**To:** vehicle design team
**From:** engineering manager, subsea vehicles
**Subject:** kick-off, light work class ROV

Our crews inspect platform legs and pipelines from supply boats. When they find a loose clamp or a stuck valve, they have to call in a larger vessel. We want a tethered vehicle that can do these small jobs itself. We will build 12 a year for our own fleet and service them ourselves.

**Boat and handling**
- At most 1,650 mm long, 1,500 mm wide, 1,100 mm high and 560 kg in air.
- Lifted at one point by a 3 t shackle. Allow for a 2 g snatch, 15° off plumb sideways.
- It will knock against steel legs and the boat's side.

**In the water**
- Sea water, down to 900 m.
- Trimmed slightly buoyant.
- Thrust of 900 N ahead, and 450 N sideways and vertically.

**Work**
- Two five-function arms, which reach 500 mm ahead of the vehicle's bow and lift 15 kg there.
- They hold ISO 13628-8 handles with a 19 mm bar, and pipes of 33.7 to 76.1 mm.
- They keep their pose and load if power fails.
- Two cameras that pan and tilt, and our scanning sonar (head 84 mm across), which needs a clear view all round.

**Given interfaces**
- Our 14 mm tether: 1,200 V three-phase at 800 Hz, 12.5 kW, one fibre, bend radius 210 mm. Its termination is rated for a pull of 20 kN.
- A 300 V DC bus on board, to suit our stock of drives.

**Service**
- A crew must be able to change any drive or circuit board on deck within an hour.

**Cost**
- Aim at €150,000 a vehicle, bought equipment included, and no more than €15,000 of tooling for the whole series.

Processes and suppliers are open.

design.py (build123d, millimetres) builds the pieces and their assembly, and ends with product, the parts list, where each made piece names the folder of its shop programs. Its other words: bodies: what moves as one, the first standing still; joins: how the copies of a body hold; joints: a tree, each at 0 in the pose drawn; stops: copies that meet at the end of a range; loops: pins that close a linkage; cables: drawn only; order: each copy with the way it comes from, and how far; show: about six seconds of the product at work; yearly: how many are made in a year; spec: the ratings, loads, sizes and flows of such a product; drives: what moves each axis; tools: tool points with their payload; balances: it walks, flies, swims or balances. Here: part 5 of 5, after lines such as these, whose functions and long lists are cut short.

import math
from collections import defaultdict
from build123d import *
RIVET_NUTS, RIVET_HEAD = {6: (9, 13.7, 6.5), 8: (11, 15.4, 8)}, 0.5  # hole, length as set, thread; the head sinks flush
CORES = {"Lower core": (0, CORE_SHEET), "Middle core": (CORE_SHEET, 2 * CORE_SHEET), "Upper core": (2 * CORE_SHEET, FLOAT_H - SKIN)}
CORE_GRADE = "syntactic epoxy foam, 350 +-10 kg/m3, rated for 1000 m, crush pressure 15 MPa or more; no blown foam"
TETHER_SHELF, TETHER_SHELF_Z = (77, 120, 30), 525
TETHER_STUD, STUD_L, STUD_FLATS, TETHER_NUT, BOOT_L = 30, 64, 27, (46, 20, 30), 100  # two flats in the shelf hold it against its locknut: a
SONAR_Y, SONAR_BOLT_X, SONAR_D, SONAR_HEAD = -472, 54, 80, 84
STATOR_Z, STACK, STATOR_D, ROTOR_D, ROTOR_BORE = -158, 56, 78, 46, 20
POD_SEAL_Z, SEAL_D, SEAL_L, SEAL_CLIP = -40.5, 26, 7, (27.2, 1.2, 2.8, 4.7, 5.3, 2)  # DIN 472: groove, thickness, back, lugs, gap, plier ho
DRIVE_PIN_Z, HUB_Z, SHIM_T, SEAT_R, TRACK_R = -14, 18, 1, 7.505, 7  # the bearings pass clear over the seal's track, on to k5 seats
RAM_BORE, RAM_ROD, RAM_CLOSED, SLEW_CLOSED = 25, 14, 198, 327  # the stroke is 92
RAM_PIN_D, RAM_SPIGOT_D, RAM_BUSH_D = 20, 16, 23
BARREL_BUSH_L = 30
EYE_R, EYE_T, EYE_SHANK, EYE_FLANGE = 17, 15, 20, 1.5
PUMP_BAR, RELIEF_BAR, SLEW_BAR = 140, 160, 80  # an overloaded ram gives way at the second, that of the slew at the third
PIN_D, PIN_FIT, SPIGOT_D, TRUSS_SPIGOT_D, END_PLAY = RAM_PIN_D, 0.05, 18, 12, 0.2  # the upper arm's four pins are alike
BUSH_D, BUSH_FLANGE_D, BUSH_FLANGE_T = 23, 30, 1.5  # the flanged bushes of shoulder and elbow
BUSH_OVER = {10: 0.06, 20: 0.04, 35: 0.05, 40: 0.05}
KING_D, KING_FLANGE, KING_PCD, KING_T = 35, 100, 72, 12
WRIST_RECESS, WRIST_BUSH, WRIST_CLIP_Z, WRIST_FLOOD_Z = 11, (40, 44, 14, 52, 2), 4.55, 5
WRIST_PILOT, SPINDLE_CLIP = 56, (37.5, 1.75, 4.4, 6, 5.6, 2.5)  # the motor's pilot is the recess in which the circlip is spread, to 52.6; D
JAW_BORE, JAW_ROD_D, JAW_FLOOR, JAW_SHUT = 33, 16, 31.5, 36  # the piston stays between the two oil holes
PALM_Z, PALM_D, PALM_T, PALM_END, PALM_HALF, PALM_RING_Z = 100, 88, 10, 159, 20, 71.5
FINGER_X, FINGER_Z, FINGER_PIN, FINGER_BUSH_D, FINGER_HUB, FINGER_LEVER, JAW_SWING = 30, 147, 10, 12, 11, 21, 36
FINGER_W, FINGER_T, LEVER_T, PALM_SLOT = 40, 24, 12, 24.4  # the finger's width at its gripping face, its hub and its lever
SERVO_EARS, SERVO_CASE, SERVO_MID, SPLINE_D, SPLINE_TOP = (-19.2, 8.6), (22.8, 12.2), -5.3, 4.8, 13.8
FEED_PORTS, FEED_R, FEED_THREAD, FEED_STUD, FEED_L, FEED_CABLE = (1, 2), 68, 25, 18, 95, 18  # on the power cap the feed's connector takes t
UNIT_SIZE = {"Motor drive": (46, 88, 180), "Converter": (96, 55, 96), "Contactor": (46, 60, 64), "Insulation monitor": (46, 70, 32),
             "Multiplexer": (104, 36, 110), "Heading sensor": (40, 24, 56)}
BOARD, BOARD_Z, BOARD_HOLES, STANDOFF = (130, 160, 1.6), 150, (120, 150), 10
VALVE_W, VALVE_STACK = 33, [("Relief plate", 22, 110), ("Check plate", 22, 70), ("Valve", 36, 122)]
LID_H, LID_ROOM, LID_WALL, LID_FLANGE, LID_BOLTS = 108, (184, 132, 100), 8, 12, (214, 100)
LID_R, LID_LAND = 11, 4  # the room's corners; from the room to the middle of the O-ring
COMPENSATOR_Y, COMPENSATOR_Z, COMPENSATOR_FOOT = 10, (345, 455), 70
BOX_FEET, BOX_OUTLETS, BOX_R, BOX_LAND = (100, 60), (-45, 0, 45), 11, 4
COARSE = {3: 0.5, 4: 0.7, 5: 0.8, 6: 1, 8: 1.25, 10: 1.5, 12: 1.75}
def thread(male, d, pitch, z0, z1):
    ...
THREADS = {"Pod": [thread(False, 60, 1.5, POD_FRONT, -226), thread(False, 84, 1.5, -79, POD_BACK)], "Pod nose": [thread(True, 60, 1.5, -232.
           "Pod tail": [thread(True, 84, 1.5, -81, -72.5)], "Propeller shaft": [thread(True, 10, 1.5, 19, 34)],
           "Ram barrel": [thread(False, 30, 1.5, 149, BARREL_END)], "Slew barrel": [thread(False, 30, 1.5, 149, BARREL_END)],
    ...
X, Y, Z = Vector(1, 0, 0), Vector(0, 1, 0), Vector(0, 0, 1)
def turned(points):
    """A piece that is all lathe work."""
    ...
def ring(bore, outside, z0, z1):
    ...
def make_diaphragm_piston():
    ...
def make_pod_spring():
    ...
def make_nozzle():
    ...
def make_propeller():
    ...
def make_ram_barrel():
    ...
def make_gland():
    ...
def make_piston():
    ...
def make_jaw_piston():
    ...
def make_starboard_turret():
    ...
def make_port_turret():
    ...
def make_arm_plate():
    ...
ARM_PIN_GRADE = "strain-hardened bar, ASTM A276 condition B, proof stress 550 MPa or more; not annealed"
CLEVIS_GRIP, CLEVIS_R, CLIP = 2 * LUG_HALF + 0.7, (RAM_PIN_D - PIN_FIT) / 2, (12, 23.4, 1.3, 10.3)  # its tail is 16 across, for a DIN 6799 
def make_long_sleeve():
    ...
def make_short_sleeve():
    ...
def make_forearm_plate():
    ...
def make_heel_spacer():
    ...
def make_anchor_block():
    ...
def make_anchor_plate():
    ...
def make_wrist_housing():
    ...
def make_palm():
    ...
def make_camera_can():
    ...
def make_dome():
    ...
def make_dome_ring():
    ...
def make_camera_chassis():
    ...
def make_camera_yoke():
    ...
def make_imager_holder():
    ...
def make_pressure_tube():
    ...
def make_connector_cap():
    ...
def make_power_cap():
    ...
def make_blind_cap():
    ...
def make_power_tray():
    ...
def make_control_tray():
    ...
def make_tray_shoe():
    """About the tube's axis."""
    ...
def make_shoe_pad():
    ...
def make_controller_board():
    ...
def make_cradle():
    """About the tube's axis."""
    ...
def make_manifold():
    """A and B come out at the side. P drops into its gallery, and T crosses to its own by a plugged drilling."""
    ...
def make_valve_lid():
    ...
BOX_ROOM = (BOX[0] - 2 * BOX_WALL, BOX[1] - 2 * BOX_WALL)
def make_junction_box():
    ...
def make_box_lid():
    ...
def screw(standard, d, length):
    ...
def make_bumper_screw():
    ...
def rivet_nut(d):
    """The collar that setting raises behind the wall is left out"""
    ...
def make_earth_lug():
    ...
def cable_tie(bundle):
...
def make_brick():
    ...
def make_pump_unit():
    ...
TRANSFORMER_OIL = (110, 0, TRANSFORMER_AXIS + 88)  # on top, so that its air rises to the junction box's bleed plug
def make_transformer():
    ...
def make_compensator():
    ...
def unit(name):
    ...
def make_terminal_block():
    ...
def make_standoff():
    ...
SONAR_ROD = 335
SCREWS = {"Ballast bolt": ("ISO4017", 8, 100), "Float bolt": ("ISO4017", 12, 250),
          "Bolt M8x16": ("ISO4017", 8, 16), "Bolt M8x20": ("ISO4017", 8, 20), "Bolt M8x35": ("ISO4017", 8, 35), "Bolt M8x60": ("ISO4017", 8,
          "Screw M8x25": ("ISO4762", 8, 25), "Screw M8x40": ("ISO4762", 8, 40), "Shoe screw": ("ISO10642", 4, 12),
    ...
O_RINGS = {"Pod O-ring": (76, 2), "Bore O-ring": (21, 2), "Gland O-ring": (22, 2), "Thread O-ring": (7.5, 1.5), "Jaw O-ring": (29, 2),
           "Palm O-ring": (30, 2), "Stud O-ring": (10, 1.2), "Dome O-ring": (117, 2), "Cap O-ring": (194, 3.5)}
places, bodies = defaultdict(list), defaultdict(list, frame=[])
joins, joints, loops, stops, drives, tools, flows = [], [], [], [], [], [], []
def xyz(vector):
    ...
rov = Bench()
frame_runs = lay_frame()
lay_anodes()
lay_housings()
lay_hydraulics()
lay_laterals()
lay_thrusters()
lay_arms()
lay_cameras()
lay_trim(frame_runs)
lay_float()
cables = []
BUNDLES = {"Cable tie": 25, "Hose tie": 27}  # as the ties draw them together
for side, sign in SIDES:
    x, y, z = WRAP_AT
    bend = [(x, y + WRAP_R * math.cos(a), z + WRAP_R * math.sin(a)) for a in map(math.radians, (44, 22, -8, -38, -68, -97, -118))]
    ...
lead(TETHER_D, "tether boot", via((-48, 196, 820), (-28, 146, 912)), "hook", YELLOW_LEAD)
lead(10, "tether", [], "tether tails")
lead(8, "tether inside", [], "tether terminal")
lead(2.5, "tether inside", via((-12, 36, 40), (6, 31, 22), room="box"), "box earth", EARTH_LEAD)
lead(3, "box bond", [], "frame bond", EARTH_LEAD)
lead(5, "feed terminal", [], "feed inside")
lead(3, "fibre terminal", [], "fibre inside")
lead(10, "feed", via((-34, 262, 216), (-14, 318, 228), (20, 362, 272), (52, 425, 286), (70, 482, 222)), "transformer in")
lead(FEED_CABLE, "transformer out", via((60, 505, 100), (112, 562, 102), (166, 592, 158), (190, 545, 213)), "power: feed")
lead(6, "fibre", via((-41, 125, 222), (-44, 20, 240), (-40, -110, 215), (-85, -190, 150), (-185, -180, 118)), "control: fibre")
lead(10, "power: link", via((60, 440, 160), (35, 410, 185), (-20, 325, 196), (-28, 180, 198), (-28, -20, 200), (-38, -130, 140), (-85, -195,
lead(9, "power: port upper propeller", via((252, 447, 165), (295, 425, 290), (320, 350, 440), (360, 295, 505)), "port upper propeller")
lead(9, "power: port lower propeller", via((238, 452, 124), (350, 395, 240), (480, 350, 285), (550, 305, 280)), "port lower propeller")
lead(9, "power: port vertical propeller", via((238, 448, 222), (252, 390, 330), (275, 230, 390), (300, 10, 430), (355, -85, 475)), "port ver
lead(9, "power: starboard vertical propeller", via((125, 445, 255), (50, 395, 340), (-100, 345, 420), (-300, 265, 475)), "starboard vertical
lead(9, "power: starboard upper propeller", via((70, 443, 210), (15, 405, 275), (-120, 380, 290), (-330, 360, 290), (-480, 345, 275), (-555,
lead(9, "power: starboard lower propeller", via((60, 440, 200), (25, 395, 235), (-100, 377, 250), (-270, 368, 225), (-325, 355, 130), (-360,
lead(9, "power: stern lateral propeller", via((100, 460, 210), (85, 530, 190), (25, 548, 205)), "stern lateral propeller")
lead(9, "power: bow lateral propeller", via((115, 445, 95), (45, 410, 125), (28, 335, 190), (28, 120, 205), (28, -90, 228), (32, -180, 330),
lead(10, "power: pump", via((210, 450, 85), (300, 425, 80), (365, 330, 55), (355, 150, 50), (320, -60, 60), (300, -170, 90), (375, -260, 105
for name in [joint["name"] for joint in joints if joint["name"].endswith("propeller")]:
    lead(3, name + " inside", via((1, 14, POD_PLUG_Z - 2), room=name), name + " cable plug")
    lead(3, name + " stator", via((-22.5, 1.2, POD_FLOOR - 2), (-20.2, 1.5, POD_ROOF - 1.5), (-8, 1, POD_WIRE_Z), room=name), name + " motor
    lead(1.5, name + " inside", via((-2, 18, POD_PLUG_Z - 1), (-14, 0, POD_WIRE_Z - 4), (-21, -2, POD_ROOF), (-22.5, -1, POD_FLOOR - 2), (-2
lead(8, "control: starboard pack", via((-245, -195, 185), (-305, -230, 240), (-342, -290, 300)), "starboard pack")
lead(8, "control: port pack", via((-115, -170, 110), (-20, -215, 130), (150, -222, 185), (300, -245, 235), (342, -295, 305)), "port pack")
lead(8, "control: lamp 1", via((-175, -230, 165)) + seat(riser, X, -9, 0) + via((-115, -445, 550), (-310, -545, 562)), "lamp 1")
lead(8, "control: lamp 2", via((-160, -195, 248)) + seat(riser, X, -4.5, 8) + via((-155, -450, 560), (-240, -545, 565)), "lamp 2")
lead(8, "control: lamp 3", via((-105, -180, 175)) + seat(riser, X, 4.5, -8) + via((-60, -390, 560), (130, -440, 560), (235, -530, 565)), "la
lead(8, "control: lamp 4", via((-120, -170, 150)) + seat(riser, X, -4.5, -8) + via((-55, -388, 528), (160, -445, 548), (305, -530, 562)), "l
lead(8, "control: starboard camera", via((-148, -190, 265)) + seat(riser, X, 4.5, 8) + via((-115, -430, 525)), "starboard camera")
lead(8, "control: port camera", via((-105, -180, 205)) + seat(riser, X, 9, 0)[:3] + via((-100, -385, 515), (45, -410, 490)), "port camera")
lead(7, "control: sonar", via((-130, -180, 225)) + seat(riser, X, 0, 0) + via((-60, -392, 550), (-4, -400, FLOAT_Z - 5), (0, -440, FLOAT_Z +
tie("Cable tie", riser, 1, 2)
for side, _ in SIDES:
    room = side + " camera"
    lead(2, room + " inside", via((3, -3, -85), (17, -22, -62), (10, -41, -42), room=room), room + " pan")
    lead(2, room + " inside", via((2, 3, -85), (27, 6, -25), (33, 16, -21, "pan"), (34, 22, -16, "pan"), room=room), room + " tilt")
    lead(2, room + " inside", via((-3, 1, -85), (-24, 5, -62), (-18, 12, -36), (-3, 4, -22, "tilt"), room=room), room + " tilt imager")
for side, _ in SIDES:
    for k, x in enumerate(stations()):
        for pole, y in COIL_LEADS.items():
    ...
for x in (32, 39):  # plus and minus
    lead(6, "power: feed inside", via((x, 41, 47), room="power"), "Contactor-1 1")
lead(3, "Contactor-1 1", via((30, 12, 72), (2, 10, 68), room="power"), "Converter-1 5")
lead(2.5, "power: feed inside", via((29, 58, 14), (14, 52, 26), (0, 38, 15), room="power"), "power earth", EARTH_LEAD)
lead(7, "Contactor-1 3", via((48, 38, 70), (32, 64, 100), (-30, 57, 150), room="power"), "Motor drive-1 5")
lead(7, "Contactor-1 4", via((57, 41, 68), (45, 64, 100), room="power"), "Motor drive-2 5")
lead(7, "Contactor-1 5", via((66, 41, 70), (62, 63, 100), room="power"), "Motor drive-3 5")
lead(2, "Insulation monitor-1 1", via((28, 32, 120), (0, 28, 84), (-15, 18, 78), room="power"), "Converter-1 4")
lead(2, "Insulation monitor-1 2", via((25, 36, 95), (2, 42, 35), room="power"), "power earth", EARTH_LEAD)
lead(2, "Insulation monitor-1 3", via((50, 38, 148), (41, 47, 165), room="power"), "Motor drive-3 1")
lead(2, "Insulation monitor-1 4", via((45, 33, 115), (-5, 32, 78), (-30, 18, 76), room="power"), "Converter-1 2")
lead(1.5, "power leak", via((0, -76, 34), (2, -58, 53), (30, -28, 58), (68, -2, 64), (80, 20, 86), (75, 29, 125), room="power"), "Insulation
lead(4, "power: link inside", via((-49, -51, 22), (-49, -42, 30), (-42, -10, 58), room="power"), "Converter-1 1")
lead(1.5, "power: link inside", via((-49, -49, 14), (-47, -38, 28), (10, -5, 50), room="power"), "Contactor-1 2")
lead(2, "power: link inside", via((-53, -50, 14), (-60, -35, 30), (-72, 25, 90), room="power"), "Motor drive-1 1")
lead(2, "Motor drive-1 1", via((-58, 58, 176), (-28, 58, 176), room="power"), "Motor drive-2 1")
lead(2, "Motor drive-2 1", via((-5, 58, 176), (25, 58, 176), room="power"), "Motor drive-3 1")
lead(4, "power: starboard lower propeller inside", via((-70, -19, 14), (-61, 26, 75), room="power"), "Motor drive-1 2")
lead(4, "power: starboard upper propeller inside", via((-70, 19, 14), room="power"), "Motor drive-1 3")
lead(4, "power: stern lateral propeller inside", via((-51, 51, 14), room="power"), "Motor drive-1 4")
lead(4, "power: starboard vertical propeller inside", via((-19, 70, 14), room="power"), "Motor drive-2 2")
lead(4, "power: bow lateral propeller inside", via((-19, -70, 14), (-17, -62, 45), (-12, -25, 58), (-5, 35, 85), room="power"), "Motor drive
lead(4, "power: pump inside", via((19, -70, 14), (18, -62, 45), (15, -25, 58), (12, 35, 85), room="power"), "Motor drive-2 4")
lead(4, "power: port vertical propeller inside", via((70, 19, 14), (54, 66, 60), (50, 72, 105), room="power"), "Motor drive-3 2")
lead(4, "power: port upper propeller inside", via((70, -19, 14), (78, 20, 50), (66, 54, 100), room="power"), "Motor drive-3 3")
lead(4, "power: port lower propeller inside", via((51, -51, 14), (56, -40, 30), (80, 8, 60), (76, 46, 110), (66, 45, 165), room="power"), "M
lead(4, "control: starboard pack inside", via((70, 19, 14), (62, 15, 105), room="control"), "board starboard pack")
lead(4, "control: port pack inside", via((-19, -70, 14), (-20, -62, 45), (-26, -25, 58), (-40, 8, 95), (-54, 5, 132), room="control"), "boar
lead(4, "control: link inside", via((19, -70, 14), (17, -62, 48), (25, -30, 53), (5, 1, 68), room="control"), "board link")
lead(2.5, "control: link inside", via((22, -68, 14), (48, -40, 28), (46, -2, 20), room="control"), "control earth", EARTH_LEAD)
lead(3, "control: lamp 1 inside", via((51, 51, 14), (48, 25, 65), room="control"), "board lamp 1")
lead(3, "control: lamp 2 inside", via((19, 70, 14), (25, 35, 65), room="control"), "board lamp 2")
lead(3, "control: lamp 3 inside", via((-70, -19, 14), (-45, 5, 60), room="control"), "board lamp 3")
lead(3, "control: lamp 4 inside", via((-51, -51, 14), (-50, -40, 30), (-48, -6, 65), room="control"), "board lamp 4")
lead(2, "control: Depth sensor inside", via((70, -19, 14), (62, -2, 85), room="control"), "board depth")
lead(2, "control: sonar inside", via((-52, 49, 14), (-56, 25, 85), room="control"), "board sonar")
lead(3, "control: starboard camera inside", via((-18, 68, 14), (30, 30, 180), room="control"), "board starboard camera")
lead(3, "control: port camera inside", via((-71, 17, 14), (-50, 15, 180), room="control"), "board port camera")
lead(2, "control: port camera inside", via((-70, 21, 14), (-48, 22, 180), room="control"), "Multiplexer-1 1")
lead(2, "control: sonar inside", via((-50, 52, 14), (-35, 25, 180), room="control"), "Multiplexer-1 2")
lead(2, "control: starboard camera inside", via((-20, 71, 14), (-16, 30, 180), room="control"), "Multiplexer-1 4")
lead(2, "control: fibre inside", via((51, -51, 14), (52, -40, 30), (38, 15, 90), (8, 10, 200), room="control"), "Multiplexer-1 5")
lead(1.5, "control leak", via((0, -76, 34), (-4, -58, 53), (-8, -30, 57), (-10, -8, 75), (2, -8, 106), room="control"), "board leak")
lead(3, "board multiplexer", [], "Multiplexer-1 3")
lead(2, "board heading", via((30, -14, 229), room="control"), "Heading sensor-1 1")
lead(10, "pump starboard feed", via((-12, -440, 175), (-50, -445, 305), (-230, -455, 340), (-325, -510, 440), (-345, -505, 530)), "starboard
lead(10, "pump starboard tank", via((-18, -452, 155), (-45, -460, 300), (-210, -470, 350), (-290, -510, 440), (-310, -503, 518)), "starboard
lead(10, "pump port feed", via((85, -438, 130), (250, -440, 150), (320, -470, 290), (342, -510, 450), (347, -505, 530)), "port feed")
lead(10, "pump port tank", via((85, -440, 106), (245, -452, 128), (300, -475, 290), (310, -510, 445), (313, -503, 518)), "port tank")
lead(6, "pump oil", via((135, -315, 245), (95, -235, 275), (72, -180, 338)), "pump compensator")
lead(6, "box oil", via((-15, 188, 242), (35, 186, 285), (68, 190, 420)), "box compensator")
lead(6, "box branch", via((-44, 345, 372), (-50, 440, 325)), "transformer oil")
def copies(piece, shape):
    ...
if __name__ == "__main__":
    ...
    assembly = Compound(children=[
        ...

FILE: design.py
        *copies("Gland", make_gland()),  # Gland
        *copies("Starboard turret", make_starboard_turret()),  # Starboard turret
        *copies("Port turret", make_port_turret()),  # Port turret
        *copies("Arm plate", make_arm_plate()),  # Arm plate
        *copies("Forearm plate", make_forearm_plate()),  # Forearm plate
        *copies("Heel spacer", make_heel_spacer()),  # Heel spacer
        *copies("Anchor block", make_anchor_block()),  # Anchor block
        *copies("Wrist housing", make_wrist_housing()),  # Wrist housing
        *copies("Camera can", make_camera_can()),  # Camera can
        *copies("Dome ring", make_dome_ring()),  # Dome ring
        *copies("Pressure tube", make_pressure_tube()),  # Pressure tube
        *copies("Connector cap", make_connector_cap()),  # Connector cap
        *copies("Power cap", make_power_cap()),  # Power cap
        *copies("Blind cap", make_blind_cap()),  # Blind cap
        *copies("Manifold", make_manifold()),  # Manifold
        *copies("Valve lid", make_valve_lid()),  # Valve lid
        *copies("Junction box", make_junction_box()),  # Junction box
        *copies("Box lid", make_box_lid()),  # Box lid
        *copies("Ram barrel", make_ram_barrel()),  # Ram barrel
        *copies("Anchor plate", make_anchor_plate()),  # Anchor plate
        *copies("Palm", make_palm()),  # Palm
        *copies("Tray shoe", make_tray_shoe()),  # Tray shoe
        *copies("Pod spring", make_pod_spring()),  # Pod spring
        *copies("Propeller", make_propeller()),  # Propeller
        *copies("Camera chassis", make_camera_chassis()),  # Camera chassis
        *copies("Camera yoke", make_camera_yoke()),  # Camera yoke
        *copies("Imager holder", make_imager_holder()),  # Imager holder
        *copies("Piston", make_piston()),  # Piston
        *copies("Jaw piston", make_jaw_piston()),  # Jaw piston
        *copies("Nozzle", make_nozzle()),  # Nozzle
        *copies("Diaphragm piston", make_diaphragm_piston()),  # Diaphragm piston
        *copies("Long sleeve", make_long_sleeve()),  # Long sleeve
        *copies("Short sleeve", make_short_sleeve()),  # Short sleeve
        *copies("Cradle", make_cradle()),  # Cradle
        *copies("Dome", make_dome()),  # Dome
        *copies("Power tray", make_power_tray()),  # Power tray
        *copies("Control tray", make_control_tray()),  # Control tray
        *copies("Controller board", make_controller_board()),  # Controller board
        *copies("Locknut M8", locknut(8)),  # Locknut M8
        *copies("Locknut M10", locknut(10)),  # Locknut M10
        *copies("Locknut M12", locknut(12)),  # Locknut M12
        *copies("Washer M10", turned(ring(10.5, 20, 0, 2))),  # Washer M10
        *copies("Bumper screw", make_bumper_screw()),  # Bumper screw
        *copies("Rivet nut M6", rivet_nut(6)),  # Rivet nut M6
        *copies("Rivet nut M8", rivet_nut(8)),  # Rivet nut M8
        *copies("Shim ring", turned(ring(12, 18, 0, SHIM_T))),  # Shim ring
        *copies("Earth lug", make_earth_lug()),  # Earth lug
        *copies("Cable tie", cable_tie(BUNDLES["Cable tie"])),  # Cable tie
        *copies("Hose tie", cable_tie(BUNDLES["Hose tie"])),  # Hose tie
        *copies("Lid O-ring", face_seal(LID_ROOM, LID_R, LID_LAND)),  # Lid O-ring
        *copies("Box O-ring", face_seal(BOX_ROOM, BOX_R, BOX_LAND)),  # Box O-ring
        *copies("Hose wrap", make_hose_wrap()),  # Hose wrap
        *copies("Shoe pad", make_shoe_pad()),  # Shoe pad
        *copies("Pin washer", turned(ring(6.4, 18, 0, 1.6))),  # Pin washer
        *copies("Float washer", turned(ring(13, 50, 0, 3))),  # Float washer
        *copies("Drive pin", turned(ring(0, 4, 0, 30))),  # Drive pin
        *copies("Finger pin", turned(ring(0, FINGER_PIN, 0, 2 * PALM_HALF))),  # Finger pin
        *copies("Link pin", turned(ring(0, FINGER_PIN, 0, FINGER_T))),  # Link pin
        *copies("Pin clip", circlip(*CLIP)),  # Pin clip
        *copies("Spindle circlip", lugged_circlip(*SPINDLE_CLIP, 1)),  # Spindle circlip
        *copies("Pod bearing inner ring", turned(ring(15, 20.4, 0, 9))),  # Pod bearing inner ring
        *copies("Pod bearing outer ring", turned(ring(20.6, 32, 0, 9))),  # Pod bearing outer ring
        *copies("Wrist bush", bush(*WRIST_BUSH)),  # Wrist bush
        *copies("Thrust washer", turned(ring(40, 50, 0, 2.5))),  # Thrust washer
        *copies("Finger bush", turned(ring(FINGER_PIN + BUSH_OVER[FINGER_PIN], FINGER_BUSH_D, 0, FINGER_T))),  # Finger bush
        *copies("Long bush", bush(PIN_D, BUSH_D, 21.5, BUSH_FLANGE_D, BUSH_FLANGE_T)),  # Long bush
        *copies("Short bush", bush(PIN_D, BUSH_D, 11.5, BUSH_FLANGE_D, BUSH_FLANGE_T)),  # Short bush
        *copies("Eye bush", bush(RAM_PIN_D, RAM_BUSH_D, EYE_T + EYE_FLANGE, 30, EYE_FLANGE)),  # Eye bush
        *copies("Barrel bush", turned(ring(RAM_PIN_D + BUSH_OVER[RAM_PIN_D], RAM_BUSH_D, 0, BARREL_BUSH_L))),  # Barrel bush
        *copies("King bush", bush(KING_D, KING_D + 4, 26, 47, 2)),  # King bush
        *copies("Shaft seal", make_shaft_seal()),  # Shaft seal
        *copies("Seal circlip", lugged_circlip(*SEAL_CLIP, -1)),  # Seal circlip
        *copies("Wiper", wiper(RAM_ROD)),  # Wiper
        *copies("Rod seal", rod_seal(RAM_ROD)),  # Rod seal
        *copies("Guide ring", guide_ring(RAM_ROD)),  # Guide ring
        *copies("Jaw wiper", wiper(JAW_ROD_D)),  # Jaw wiper
        *copies("Jaw rod seal", rod_seal(JAW_ROD_D)),  # Jaw rod seal
        *copies("Jaw guide ring", guide_ring(JAW_ROD_D)),  # Jaw guide ring
        *copies("Union seal", make_union_seal()),  # Union seal
        *copies("Motor socket", make_motor_socket()),  # Motor socket
        *copies("Diaphragm", make_diaphragm()),  # Diaphragm
        *copies("Stator", make_stator()),  # Stator
        *copies("Rotor", turned(ring(ROTOR_BORE, ROTOR_D, 0, STACK))),  # Rotor
        *copies("Connector", connector(21)),  # Connector
        *copies("Motor connector", connector(23)),  # Motor connector
        *copies("Link connector", connector(19)),  # Link connector
        *copies("Power connector", make_power_connector()),  # Power connector
        *copies("Supply connector", connector(25)),  # Supply connector
        *copies("Fibre connector", connector(18)),  # Fibre connector
        *copies("Depth sensor", nipple(16, 9, 22, 8, [(9.5, 52)])),  # Depth sensor
        *copies("Fill plug", nipple(8, 7, 11, 4, [(4.5, 4.5)])),  # Fill plug
        *copies("Fill valve", nipple(8, 7, 11, 5, [(5, 16)])),  # Fill valve
        *copies("Gallery plug", nipple(12, 8, 17, 5, [(7, 5.5)])),  # Gallery plug
        *copies("Hose fitting", make_hose_fitting()),  # Hose fitting
        *copies("Hose elbow", make_hose_elbow()),  # Hose elbow
        *copies("Supply fitting", make_supply_fitting()),  # Supply fitting
        *copies("Tether grip", nipple(24, 10, 32, 10, [(15, 25), (9, GRIP_L)])),  # Tether grip
        *copies("Tether termination", make_tether_termination()),  # Tether termination
        *copies("Termination nut", make_termination_nut()),  # Termination nut
        *copies("Valve", make_valve()),  # Valve
        *copies("Relief plate", sandwich(*VALVE_STACK[0][1:])),  # Relief plate
        *copies("Check plate", sandwich(*VALVE_STACK[1][1:])),  # Check plate
        *copies("Wrist motor", make_wrist_motor()),  # Wrist motor
        *copies("Wrist motor shaft", make_wrist_motor_shaft()),  # Wrist motor shaft
        *copies("Servo", make_servo()),  # Servo
        *copies("Servo output", turned(ring(0, SPLINE_D, 8.85, SPLINE_TOP))),  # Servo output
        *copies("Imager", make_imager()),  # Imager
        *copies("Lamp", make_lamp()),  # Lamp
        *copies("Lamp window", turned(ring(0, 36, 0, 4))),  # Lamp window
        *copies("Sonar", make_sonar()),  # Sonar
        *copies("Beacon", make_beacon()),  # Beacon
        *copies("Strobe", make_beacon()),  # Strobe
        *copies("Ballast brick", make_brick()),  # Ballast brick
        *copies("Anode", turned([(4.5, 0), (30, 0), (30, 25, 8), (8, 25), (8, 19), (4.5, 19)])),  # Anode
        *copies("Arm anode", make_arm_anode()),  # Arm anode
        *copies("Pump unit", make_pump_unit()),  # Pump unit
        *copies("Transformer", make_transformer()),  # Transformer
        *copies("Sonar rod", turned(ring(0, 8, -SONAR_ROD, 0))),  # Sonar rod
        *copies("Compensator", make_compensator()),  # Compensator
        *copies("Motor drive", unit("Motor drive")),  # Motor drive
        *copies("Converter", unit("Converter")),  # Converter
        *copies("Contactor", unit("Contactor")),  # Contactor
        *copies("Insulation monitor", unit("Insulation monitor")),  # Insulation monitor
        *copies("Leak probe", make_leak_probe()),  # Leak probe
        *copies("Multiplexer", unit("Multiplexer")),  # Multiplexer
        *copies("Heading sensor", unit("Heading sensor")),  # Heading sensor
        *copies("Terminal block", make_terminal_block()),  # Terminal block
        *copies("Standoff", make_standoff()),  # Standoff
        *copies("Ballast bolt", screw(*SCREWS["Ballast bolt"])),  # Ballast bolt
        *copies("Float bolt", screw(*SCREWS["Float bolt"])),  # Float bolt
        *copies("Bolt M8x16", screw(*SCREWS["Bolt M8x16"])),  # Bolt M8x16
        *copies("Bolt M8x20", screw(*SCREWS["Bolt M8x20"])),  # Bolt M8x20
        *copies("Bolt M8x35", screw(*SCREWS["Bolt M8x35"])),  # Bolt M8x35
        *copies("Bolt M8x60", screw(*SCREWS["Bolt M8x60"])),  # Bolt M8x60
        *copies("Screw M8x25", screw(*SCREWS["Screw M8x25"])),  # Screw M8x25
        *copies("Screw M8x40", screw(*SCREWS["Screw M8x40"])),  # Screw M8x40
        *copies("Shoe screw", screw(*SCREWS["Shoe screw"])),  # Shoe screw
        *copies("Screw M4x10", screw(*SCREWS["Screw M4x10"])),  # Screw M4x10
        *copies("Screw M4x16", screw(*SCREWS["Screw M4x16"])),  # Screw M4x16
        *copies("Screw M5x20", screw(*SCREWS["Screw M5x20"])),  # Screw M5x20
        *copies("Screw M5x30", screw(*SCREWS["Screw M5x30"])),  # Screw M5x30
        *copies("Screw M5x90", screw(*SCREWS["Screw M5x90"])),  # Screw M5x90
        *copies("Screw M6x25", screw(*SCREWS["Screw M6x25"])),  # Screw M6x25
        *copies("Screw M6x30", screw(*SCREWS["Screw M6x30"])),  # Screw M6x30
        *copies("Anode screw", screw(*SCREWS["Anode screw"])),  # Anode screw
        *copies("Screw M6x12", screw(*SCREWS["Screw M6x12"])),  # Screw M6x12
        *copies("Screw M6x20", screw(*SCREWS["Screw M6x20"])),  # Screw M6x20
        *copies("Screw M3x6", screw(*SCREWS["Screw M3x6"])),  # Screw M3x6
        *copies("Pin screw", screw(*SCREWS["Pin screw"])),  # Pin screw
        *copies("Plate screw", screw(*SCREWS["Plate screw"])),  # Plate screw
        *copies("King screw", screw(*SCREWS["King screw"])),  # King screw
        *copies("Cap screw", screw(*SCREWS["Cap screw"])),  # Cap screw
        *copies("Anchor screw", screw(*SCREWS["Anchor screw"])),  # Anchor screw
        *copies("Set screw", screw(*SCREWS["Set screw"])),  # Set screw
        *copies("Servo screw", screw(*SCREWS["Servo screw"])),  # Servo screw
        *copies("Pod O-ring", o_ring(*O_RINGS["Pod O-ring"])),  # Pod O-ring
        *copies("Bore O-ring", o_ring(*O_RINGS["Bore O-ring"])),  # Bore O-ring
        *copies("Gland O-ring", o_ring(*O_RINGS["Gland O-ring"])),  # Gland O-ring
        *copies("Thread O-ring", o_ring(*O_RINGS["Thread O-ring"])),  # Thread O-ring
        *copies("Jaw O-ring", o_ring(*O_RINGS["Jaw O-ring"])),  # Jaw O-ring
        *copies("Palm O-ring", o_ring(*O_RINGS["Palm O-ring"])),  # Palm O-ring
        *copies("Stud O-ring", o_ring(*O_RINGS["Stud O-ring"])),  # Stud O-ring
        *copies("Dome O-ring", o_ring(*O_RINGS["Dome O-ring"])),  # Dome O-ring
        *copies("Cap O-ring", o_ring(*O_RINGS["Cap O-ring"])),  # Cap O-ring
    ])

ALU, A4, BEARING_PET = "aluminium 6061-T6", "stainless steel 316", "PET with solid lubricant"
COATED, ANODISED, BLACK, BRIGHT, YELLOW, RED = "#1f2026 paint", "#17181b anodised", "#141416 plastic", "stainless", "#f2b20c plastic", "#c02a3a paint"


def bought(what, material, finish, grams=None, threads=None):
    return {"bought": what, "material": material, "finish": finish, **({"grams": grams} if grams else {}), **({"threads": threads} if threads else {})}


def tapped(d, pitch, mouth, deep):
    return {"male": False, "d": d, "pitch": pitch, "from": xyz(mouth), "to": xyz(Vector(mouth) + deep)}


def made(material, finish, *names):
    planned = {**THREADS, "Sonar flange": [tapped(8, 1.25, X * side * SONAR_BOLT_X, Z * 16) for side in (-1, 1)]}
    return {name: {"folder": name.lower().replace(" ", "_"), "material": material, "finish": finish, **({"threads": planned[name]} if name in planned else {})} for name in names}


def rivet_thread(d):
    _, long, threaded = RIVET_NUTS[d]
    return [tapped(d, COARSE[d], (0, 0, threaded - long), -Z * threaded)]


def unit_threads(name):
    return [tapped(4, 0.7, (0, 0, side * (UNIT_SIZE[name][2] / 2 - 10)), Y * 9) for side in (-1, 1)]


pieces = {
    **made(ALU, COATED, "End rail", "Ballast rail", "Side rail", "Cheek rail", "Nose rail", "Cross member", "Post", "Bow strut", "Stern strut", "Brace", "Sill", "Deck", "Lift frame",
           "Lift rib", "Tether shelf", "Thruster post", "Thruster stand", "Thruster hanger", "Pack shelf", "Beacon shelf", "Nose plate", "Camera bracket", "Crush tube"),
    **made("HDPE", BLACK, "Long bumper", "Side bumper", "Cheek bumper", "Nose bumper"),
    **made(A4, BRIGHT, "Ballast strap", "Low hoop", "High hoop", "Vee bracket", "Rod eye", "King post", "King cap",
           "Anchor pin", "Clevis pin", "Tube band", "Float spacer"),
    **{name: entry | {"grade": ARM_PIN_GRADE} for name, entry in made(A4, BRIGHT, "Arm pin").items()},
    **made(A4, BRIGHT, "Forearm pin", "Finger"),
    **made(A4, "chrome", "Ram rod", "Slew rod", "Jaw rod", "Spindle", "Propeller shaft"),
    **made("ASA", YELLOW, "Float skin", "Fairlead"),
    **{name: entry | {"grade": CORE_GRADE} for name, entry in made("foam", YELLOW, *CORES).items()},
    **made(ALU, RED, "Sonar flange"),
    **made(ALU, ANODISED, "Pod", "Pod nose", "Pod tail", "Nozzle spider", "Slew barrel", "Gland", "Starboard turret", "Port turret", "Arm plate", "Forearm plate",
           "Heel spacer", "Anchor block", "Wrist housing", "Camera can", "Dome ring", "Pressure tube", "Connector cap", "Power cap", "Blind cap", "Manifold", "Valve lid",
           "Junction box", "Box lid"),
    **made(ALU, "aluminium", "Ram barrel", "Anchor plate", "Palm", "Tray shoe", "Truss"),
    **made("stainless steel 304", BRIGHT, "Pod spring"),
    **made("PA12", BLACK, "Propeller", "Camera chassis", "Camera yoke", "Imager holder"),
    **made("phosphor bronze", "bronze", "Piston", "Jaw piston", "Jaw link"),
    **made("acetal (POM)", BLACK, "Nozzle", "Long sleeve", "Short sleeve", "Cradle", "Diaphragm piston", "Sonar riser"),
    **made("acrylic", "clear", "Dome"),
    **made("aluminium 5052-H32", "aluminium", "Power tray", "Control tray"),
    **made("FR4", "green plastic", "Controller board"),
    "Locknut M8": bought("ISO7040 M8", A4, BRIGHT),
    "Locknut M10": bought("ISO7040 M10", A4, BRIGHT),
    "Locknut M12": bought("ISO7040 M12", A4, BRIGHT),
    "Washer M10": bought("ISO7089 M10", A4, BRIGHT),
    "Bumper screw": bought("flanged button head screw ISO 7380-2 M6 x 25", A4, BRIGHT, 6.5, [thread(True, 6, 1, 0, -25)]),
    "Rivet nut M6": bought("blind rivet nut M6, reduced head, sheet 3-5.5, stainless", A4, BRIGHT, 4, rivet_thread(6)),
    "Rivet nut M8": bought("blind rivet nut M8, reduced head, sheet 3-5.5, stainless", A4, BRIGHT, 6.4, rivet_thread(8)),
    "Shim ring": bought("shim ring 12 x 18 x 1, stainless, DIN 988", A4, BRIGHT, 1.1),
    "Earth lug": bought("bare ring terminal 2.5 mm2, M4", "copper, tinned", "tin", 1.2),
    "Cable tie": bought("black nylon tie strap, 4.8 wide, drawn tight and cut off", "PA6", BLACK, 1.4) | {"flexible": True},
    "Hose tie": bought("black nylon tie strap, 4.8 wide, drawn tight and cut off", "PA6", BLACK, 1.4) | {"flexible": True},
    "Lid O-ring": bought("O-ring 200 x 2, nbr, laid in an oblong groove", "rubber NBR", "black rubber", 2.5),
    "Box O-ring": bought("O-ring 140 x 2, nbr, laid in an oblong groove", "rubber NBR", "black rubber", 1.7),
    "Hose wrap": bought("spiral hose guard, bore 27, 1.5 thick, cut to length", "HDPE", BLACK, 25) | {"flexible": True},
    "Shoe pad": bought("thermal gap pad 1.5 mm, 3 W/mK, self-adhesive, with a slip film on its face, cut to size", "silicone", "grey rubber", 17),
    "Pin washer": bought("large washer ISO7093 M6, 6.4 x 18 x 1.6", A4, BRIGHT, 2.8),
    "Float washer": bought("mudguard washer 13 x 50 x 3", A4, BRIGHT, 43),
    "Drive pin": bought("ISO2338 4x30", A4, BRIGHT),
    "Finger pin": bought("ISO2338 10x40", A4, BRIGHT),
    "Link pin": bought("ISO2338 10x24", A4, BRIGHT),
    "Pin clip": bought("DIN6799 12", A4, BRIGHT),
    "Spindle circlip": bought("external circlip DIN471 40 x 1.75", "stainless spring steel 301", BRIGHT, 6),
    "Pod bearing inner ring": bought("BEARING 6002", "bearing steel 100Cr6", "steel"),
    "Pod bearing outer ring": bought("BEARING 6002", "bearing steel 100Cr6", "steel"),
    "Wrist bush": bought("flanged plain bush 40 x 44 x 14, flange 52, plastic, for use under water", BEARING_PET, "dark grey plastic", 7),
    "Thrust washer": bought("support washer 40 x 50 x 2.5, stainless, DIN 988", A4, BRIGHT, 14),
    "Finger bush": bought("plain bush 10 x 12 x 24, plastic, for use under water", BEARING_PET, "dark grey plastic", 1.2),
    "Eye bush": bought("flanged plain bush 20 x 23 x 16.5, flange 30, plastic, for use under water", BEARING_PET, "dark grey plastic", 3),
    "Long bush": bought("flanged plain bush 20 x 23 x 21.5, flange 30, plastic, for use under water", BEARING_PET, "dark grey plastic", 3.7),
    "Short bush": bought("flanged plain bush 20 x 23 x 11.5, flange 30, plastic, for use under water", BEARING_PET, "dark grey plastic", 2.3),
    "Barrel bush": bought("plain bush 20 x 23 x 30, plastic, for use under water", BEARING_PET, "dark grey plastic", 4.4),
    "King bush": bought("flanged plain bush 35 x 39 x 26, flange 47, plastic, for use under water", BEARING_PET, "dark grey plastic", 10),
    "Shaft seal": bought("rotary shaft seal 14 x 26 x 7, nbr, stainless spring, 2 bar", "rubber NBR", "black rubber", 5.5),
    "Seal circlip": bought("bore circlip DIN 472 26 x 1.2, groove 27.2 x 1.3, stainless A4", A4, BRIGHT, 1.6),
    "Wiper": bought("snap-in rod wiper 14 x 18 x 3, polyurethane", "TPU", "black rubber", 0.4),
    "Rod seal": bought("rod seal ISO 7425-2, 14 x 19 x 2.2, PTFE ring on an nbr ring, 300 bar", "rubber NBR", "black rubber", 0.4),

    "Guide ring": bought("split guide ring 14 x 17 x 15, filled PTFE", "PTFE", "brown plastic", 3) | {"flexible": True},
    "Jaw wiper": bought("snap-in rod wiper 16 x 20 x 3, polyurethane", "TPU", "black rubber", 0.4),
    "Jaw rod seal": bought("rod seal ISO 7425-2, 16 x 21 x 2.2, PTFE ring on an nbr ring, 300 bar", "rubber NBR", "black rubber", 0.4),
    "Jaw guide ring": bought("split guide ring 16 x 19 x 15, filled PTFE", "PTFE", "brown plastic", 3) | {"flexible": True},
    "Union seal": bought("rotary swivel seal 40 x 47.5 x 3.2, PTFE slipper on an nbr ring, 300 bar", "rubber NBR", "black rubber", 2.6),
    "Motor socket": bought("keyed wire-to-wire socket with its plugs, 10 ways, 600 V 8 A", "PA6", BLACK, 4),
    "Diaphragm": bought("rolling diaphragm, bore 52, piston 44, fabric-backed nbr", "rubber NBR", "black rubber", 9),
    "Stator": bought("frameless brushless motor 78 x 56, bore 20, 300 V, 1 kW, 6 N m, 1500 rpm, Hall sensors", "laminated silicon steel, copper", "copper", 1350),
    "Rotor": bought("frameless brushless motor 78 x 56, bore 20, 300 V, 1 kW, 6 N m, 1500 rpm, Hall sensors", "steel with neodymium magnets", "nickel", 570),
    "Connector": bought("subsea bulkhead connector M16 x 1.5 with O-ring and keyed plug, 12 pins, 600 V 10 A, 100 bar", A4, "black rubber", 75, [thread(True, 16, 1.5, 0, -9)]),
    "Motor connector": bought("subsea bulkhead connector M16 x 1.5 with O-ring and keyed plug, 9 pins with leading earth, sleeve 23, 600 V 10 A, 100 bar", A4, "black rubber", 75, [thread(True, 16, 1.5, 0, -9)]),
    "Link connector": bought("subsea bulkhead connector M16 x 1.5 with O-ring and keyed plug, 8 pins, sleeve 19, 300 V 10 A, 100 bar", A4, "black rubber", 70, [thread(True, 16, 1.5, 0, -9)]),
    "Power connector": bought("subsea high-power bulkhead connector M25 x 1.5 with O-ring and keyed plug, 2 poles for 10 mm2 and a leading earth, sleeve 40, 600 V 70 A, 100 bar",
                              A4, "black rubber", 380, [thread(True, FEED_THREAD, 1.5, 0, -FEED_STUD)]),
    "Supply connector": bought("subsea bulkhead connector M16 x 1.5 with O-ring and keyed plug, 4 pins, 1500 V 10 A, 100 bar", A4, "black rubber", 75, [thread(True, 16, 1.5, 0, -9)]),
    "Fibre connector": bought("subsea bulkhead connector M16 x 1.5 with O-ring and keyed plug, one single-mode fibre, 100 bar", A4, "black rubber", 75, [thread(True, 16, 1.5, 0, -9)]),
    "Depth sensor": bought("pressure sensor 100 bar, 0.1%, serial output in steps of 1 mbar, M16 x 1.5, 5 V", A4, BRIGHT, 110, [thread(True, 16, 1.5, 0, -9)]),
    "Fill plug": bought("blanking plug M8 x 1 with O-ring", A4, BRIGHT, 6, [thread(True, 8, 1, 0, -7)]),
    "Fill valve": bought("oil charging nipple M8 x 1 with check valve, O-ring and cap", A4, BRIGHT, 12, [thread(True, 8, 1, 0, -7)]),
    "Gallery plug": bought("blanking plug M12 x 1.5 with O-ring", A4, BRIGHT, 16, [thread(True, 12, 1.5, 0, -8)]),
    "Hose fitting": bought("port adaptor M8 x 1 taper with swivel-nut hose end, straight, DN3, 210 bar", A4, BRIGHT, 20, [thread(True, 8, 1, 0, -5)]),
    "Hose elbow": bought("crimped hose end M8 x 1 taper, swivel elbow, DN3, 210 bar", A4, BRIGHT, 18, [thread(True, 8, 1, 0, -5)]),
    "Supply fitting": bought("port adaptor M12 x 1.5 with O-ring and swivel-nut hose end, straight, DN6, 210 bar", A4, BRIGHT, 55, [thread(True, 12, 1.5, 0, -8)]),
    "Tether grip": bought("power inlet 1200 V 10 A with O-ring and short strain grip, 30 high, M24 x 1.5, for the tether's tails", A4, BRIGHT, 150, [thread(True, 24, 1.5, 0, -10)]),
    "Tether termination": bought("potted termination for a 14 mm aramid tether, 20 kN, with polyurethane bend stiffener, tail M30 x 1.5 with flats of 27", A4, "black rubber", 800,
                                 [thread(True, TETHER_STUD, 1.5, 2 - TETHER_SHELF[2], -STUD_L)]),
    "Termination nut": bought("nylon-insert locknut DIN 985 M30 x 1.5, 46 across flats", A4, BRIGHT, 210, [thread(False, TETHER_STUD, 1.5, 0, TETHER_NUT[2])]),
    "Valve": bought("4/3 proportional solenoid valve ISO 4401-02 with its O-rings, A and B open to T at rest, 2 l/min, 250 bar, two coils 24 V 8 W", "steel", "blackened steel", 750),
    "Check plate": bought("sandwich plate ISO 4401-02 with its O-rings, pilot-operated checks in A and B, 210 bar", ALU, "aluminium", 190),
    "Relief plate": bought("sandwich plate ISO 4401-02 with its O-rings, reliefs from A and B to T, set to 160 bar, that of each slew to 80 bar and marked", ALU, "aluminium", 290),
    "Wrist motor": bought("orbital hydraulic motor 32 cm3, 40 N m, tang shaft, subsea", A4, ANODISED, 1750, [tapped(8, 1, p, -X * 8) for p in MOTOR_PORTS]),
    "Wrist motor shaft": bought("orbital hydraulic motor 32 cm3, 40 N m, tang shaft, subsea", A4, BRIGHT, 70),
    "Servo": bought("hobby servo micro 13 g, metal gears, 0.18 N m", "pa6, glass-filled", BLACK, 12.7),
    "Servo output": bought("hobby servo micro 13 g, metal gears, 0.18 N m", "brass", "brass", 0.7),
    "Imager": bought("micro camera module 14 x 14 with lens, 5 V 0.6 W", "ABS", BLACK, 5),
    "Lamp": bought("subsea LED lamp 24 V 40 W with bracket, 100 bar", ALU, ANODISED, 230),
    "Lamp window": bought("subsea LED lamp 24 V 40 W with bracket, 100 bar", "glass", "clear", 10),
    "Sonar": bought("scanning sonar head, 300 m range, 24 V 10 W", ALU, RED, 2400),
    "Beacon": bought("acoustic locator beacon with its own cells, M8 stud, 100 bar", ALU, ANODISED, 520, [thread(True, 8, 1.25, 0, -8)]),
    "Strobe": bought("recovery strobe with its own cells, M8 stud, 100 bar", ALU, ANODISED, 480, [thread(True, 8, 1.25, 0, -8)]),
    "Ballast brick": bought("lead brick 140 x 52 x 76, two 9 mm holes", "lead", "#85858a paint", 6050),
    "Anode": bought("zinc disc anode 60 x 25", "zinc", "zinc", 450),
    "Arm anode": bought("zinc button anode 30 x 12", "zinc", "zinc", 53),
    "Pump unit": bought("subsea hydraulic power unit, oil-filled 300 V 1.5 kW motor, gear pump 4.4 l/min, filter, relief valve 140 bar", ALU, ANODISED, 17000),
    "Transformer": bought("subsea transformer-rectifier, oil-filled, with a port M8 x 1 for its compensator, 100 bar, 1200 V 800 Hz three-phase to 300 V DC, 12.5 kW, with 50 A fuse and thermal cut-out",
                          ALU, ANODISED, 28500, [tapped(8, 1, TRANSFORMER_OIL, -Z * 8)]),
    "Sonar rod": bought("ROD M8x335", A4, BRIGHT),
    "Compensator": bought("spring-loaded oil compensator 0.5 l, 1 bar", "acetal (POM)", BLACK, 2100, [tapped(8, 1.25, (k * COMPENSATOR_FOOT / 2, 0, 0), Z * 23) for k in (-1, 1)]),
    "Motor drive": bought("three-channel brushless motor drive 300 V, 3 x 8 A, 25 A fuse, RS485, Hall inputs, 40 W loss, cooled through its base", ALU, "aluminium", 1100, unit_threads("Motor drive")),
    "Converter": bought("DC converter 300 V to 24 V, 600 W, fused", ALU, "aluminium", 750, unit_threads("Converter")),
    "Contactor": bought("DC contactor 400 V 100 A with pre-charge resistor, 24 V coil", ALU, "aluminium", 430, unit_threads("Contactor")),
    "Insulation monitor": bought("insulation monitor for unearthed DC to 500 V, with water alarm input, RS485, 24 V 2 W", ALU, "aluminium", 150, unit_threads("Insulation monitor")),
    "Leak probe": bought("self-adhesive leak probe with sponge tip and two-core lead", "FR4", BLACK, 1),
    "Multiplexer": bought("fibre multiplexer for two video channels, RS485 and sonar, 24 V 8 W", ALU, "aluminium", 350, unit_threads("Multiplexer")),
    "Heading sensor": bought("gyro compass and attitude sensor, 5 V, serial", ALU, "aluminium", 60, unit_threads("Heading sensor")),
    "Terminal block": bought("terminal block, 4 ways, 1500 V 32 A, with fibre splice holder", "PA6", "grey plastic", 70),
    "Standoff": bought("hexagon standoff M3 x 10, tapped through", "brass", "nickel", 1.7, [thread(False, 3, 0.5, 0, STANDOFF)]),
    **{name: bought(f"{standard} {'' if standard == 'TAPPING' else 'M'}{d}x{length}", A4, BRIGHT) for name, (standard, d, length) in SCREWS.items()},
    **{name: bought(f"ORING {bore}x{cord}", "rubber NBR", "black rubber") for name, (bore, cord) in O_RINGS.items()},
}


def both(**moves):
    return {f"{side} {joint.replace('_', ' ')}": value for side in ("starboard", "port") for joint, value in moves.items()}


def propellers(turns):
    return {joint["name"]: 360 * turns for joint in joints if joint["name"].endswith("propeller")}


product = {
    "name": "Light work class ROV",
    "yearly": 12,
    "pieces": pieces,
    "bodies": dict(bodies),
    "joins": joins,
    "joints": joints,
    "loops": loops,
    "stops": stops,
    "drives": drives,
    "tools": tools,
    "balances": True,
    "cables": cables,
    "order": rov.steps,
    "show": [{"move": {**propellers(2), **both(slew=85, camera_pan=40)}, "seconds": 1.5},
             {"move": {**propellers(4), **both(shoulder=70, elbow=105, jaw=12.5, camera_pan=0, camera_tilt=-40)}, "seconds": 1.5},
             {"move": {**propellers(5), **both(jaw=2)}, "seconds": 0.7},
             {"move": {**propellers(6), **both(wrist=180, shoulder=40, elbow=80)}, "seconds": 1.2},
             {"move": {**propellers(8), **both(wrist=360, shoulder=0, elbow=20, camera_tilt=0)}, "seconds": 1.2}],
    # The volts are those of the vehicle's own bus; tether, junction box and transformer carry 1200 V
    "spec": {"grams": 500000, "size": [1320, 1475, 1010], "volts": 300, "flows": flows,
             "loads": [{"in": name, "bar": bar} for name, bar in (("Ram barrel-1", RELIEF_BAR), ("Slew barrel-1", SLEW_BAR), ("Manifold-1", RELIEF_BAR))]},
}
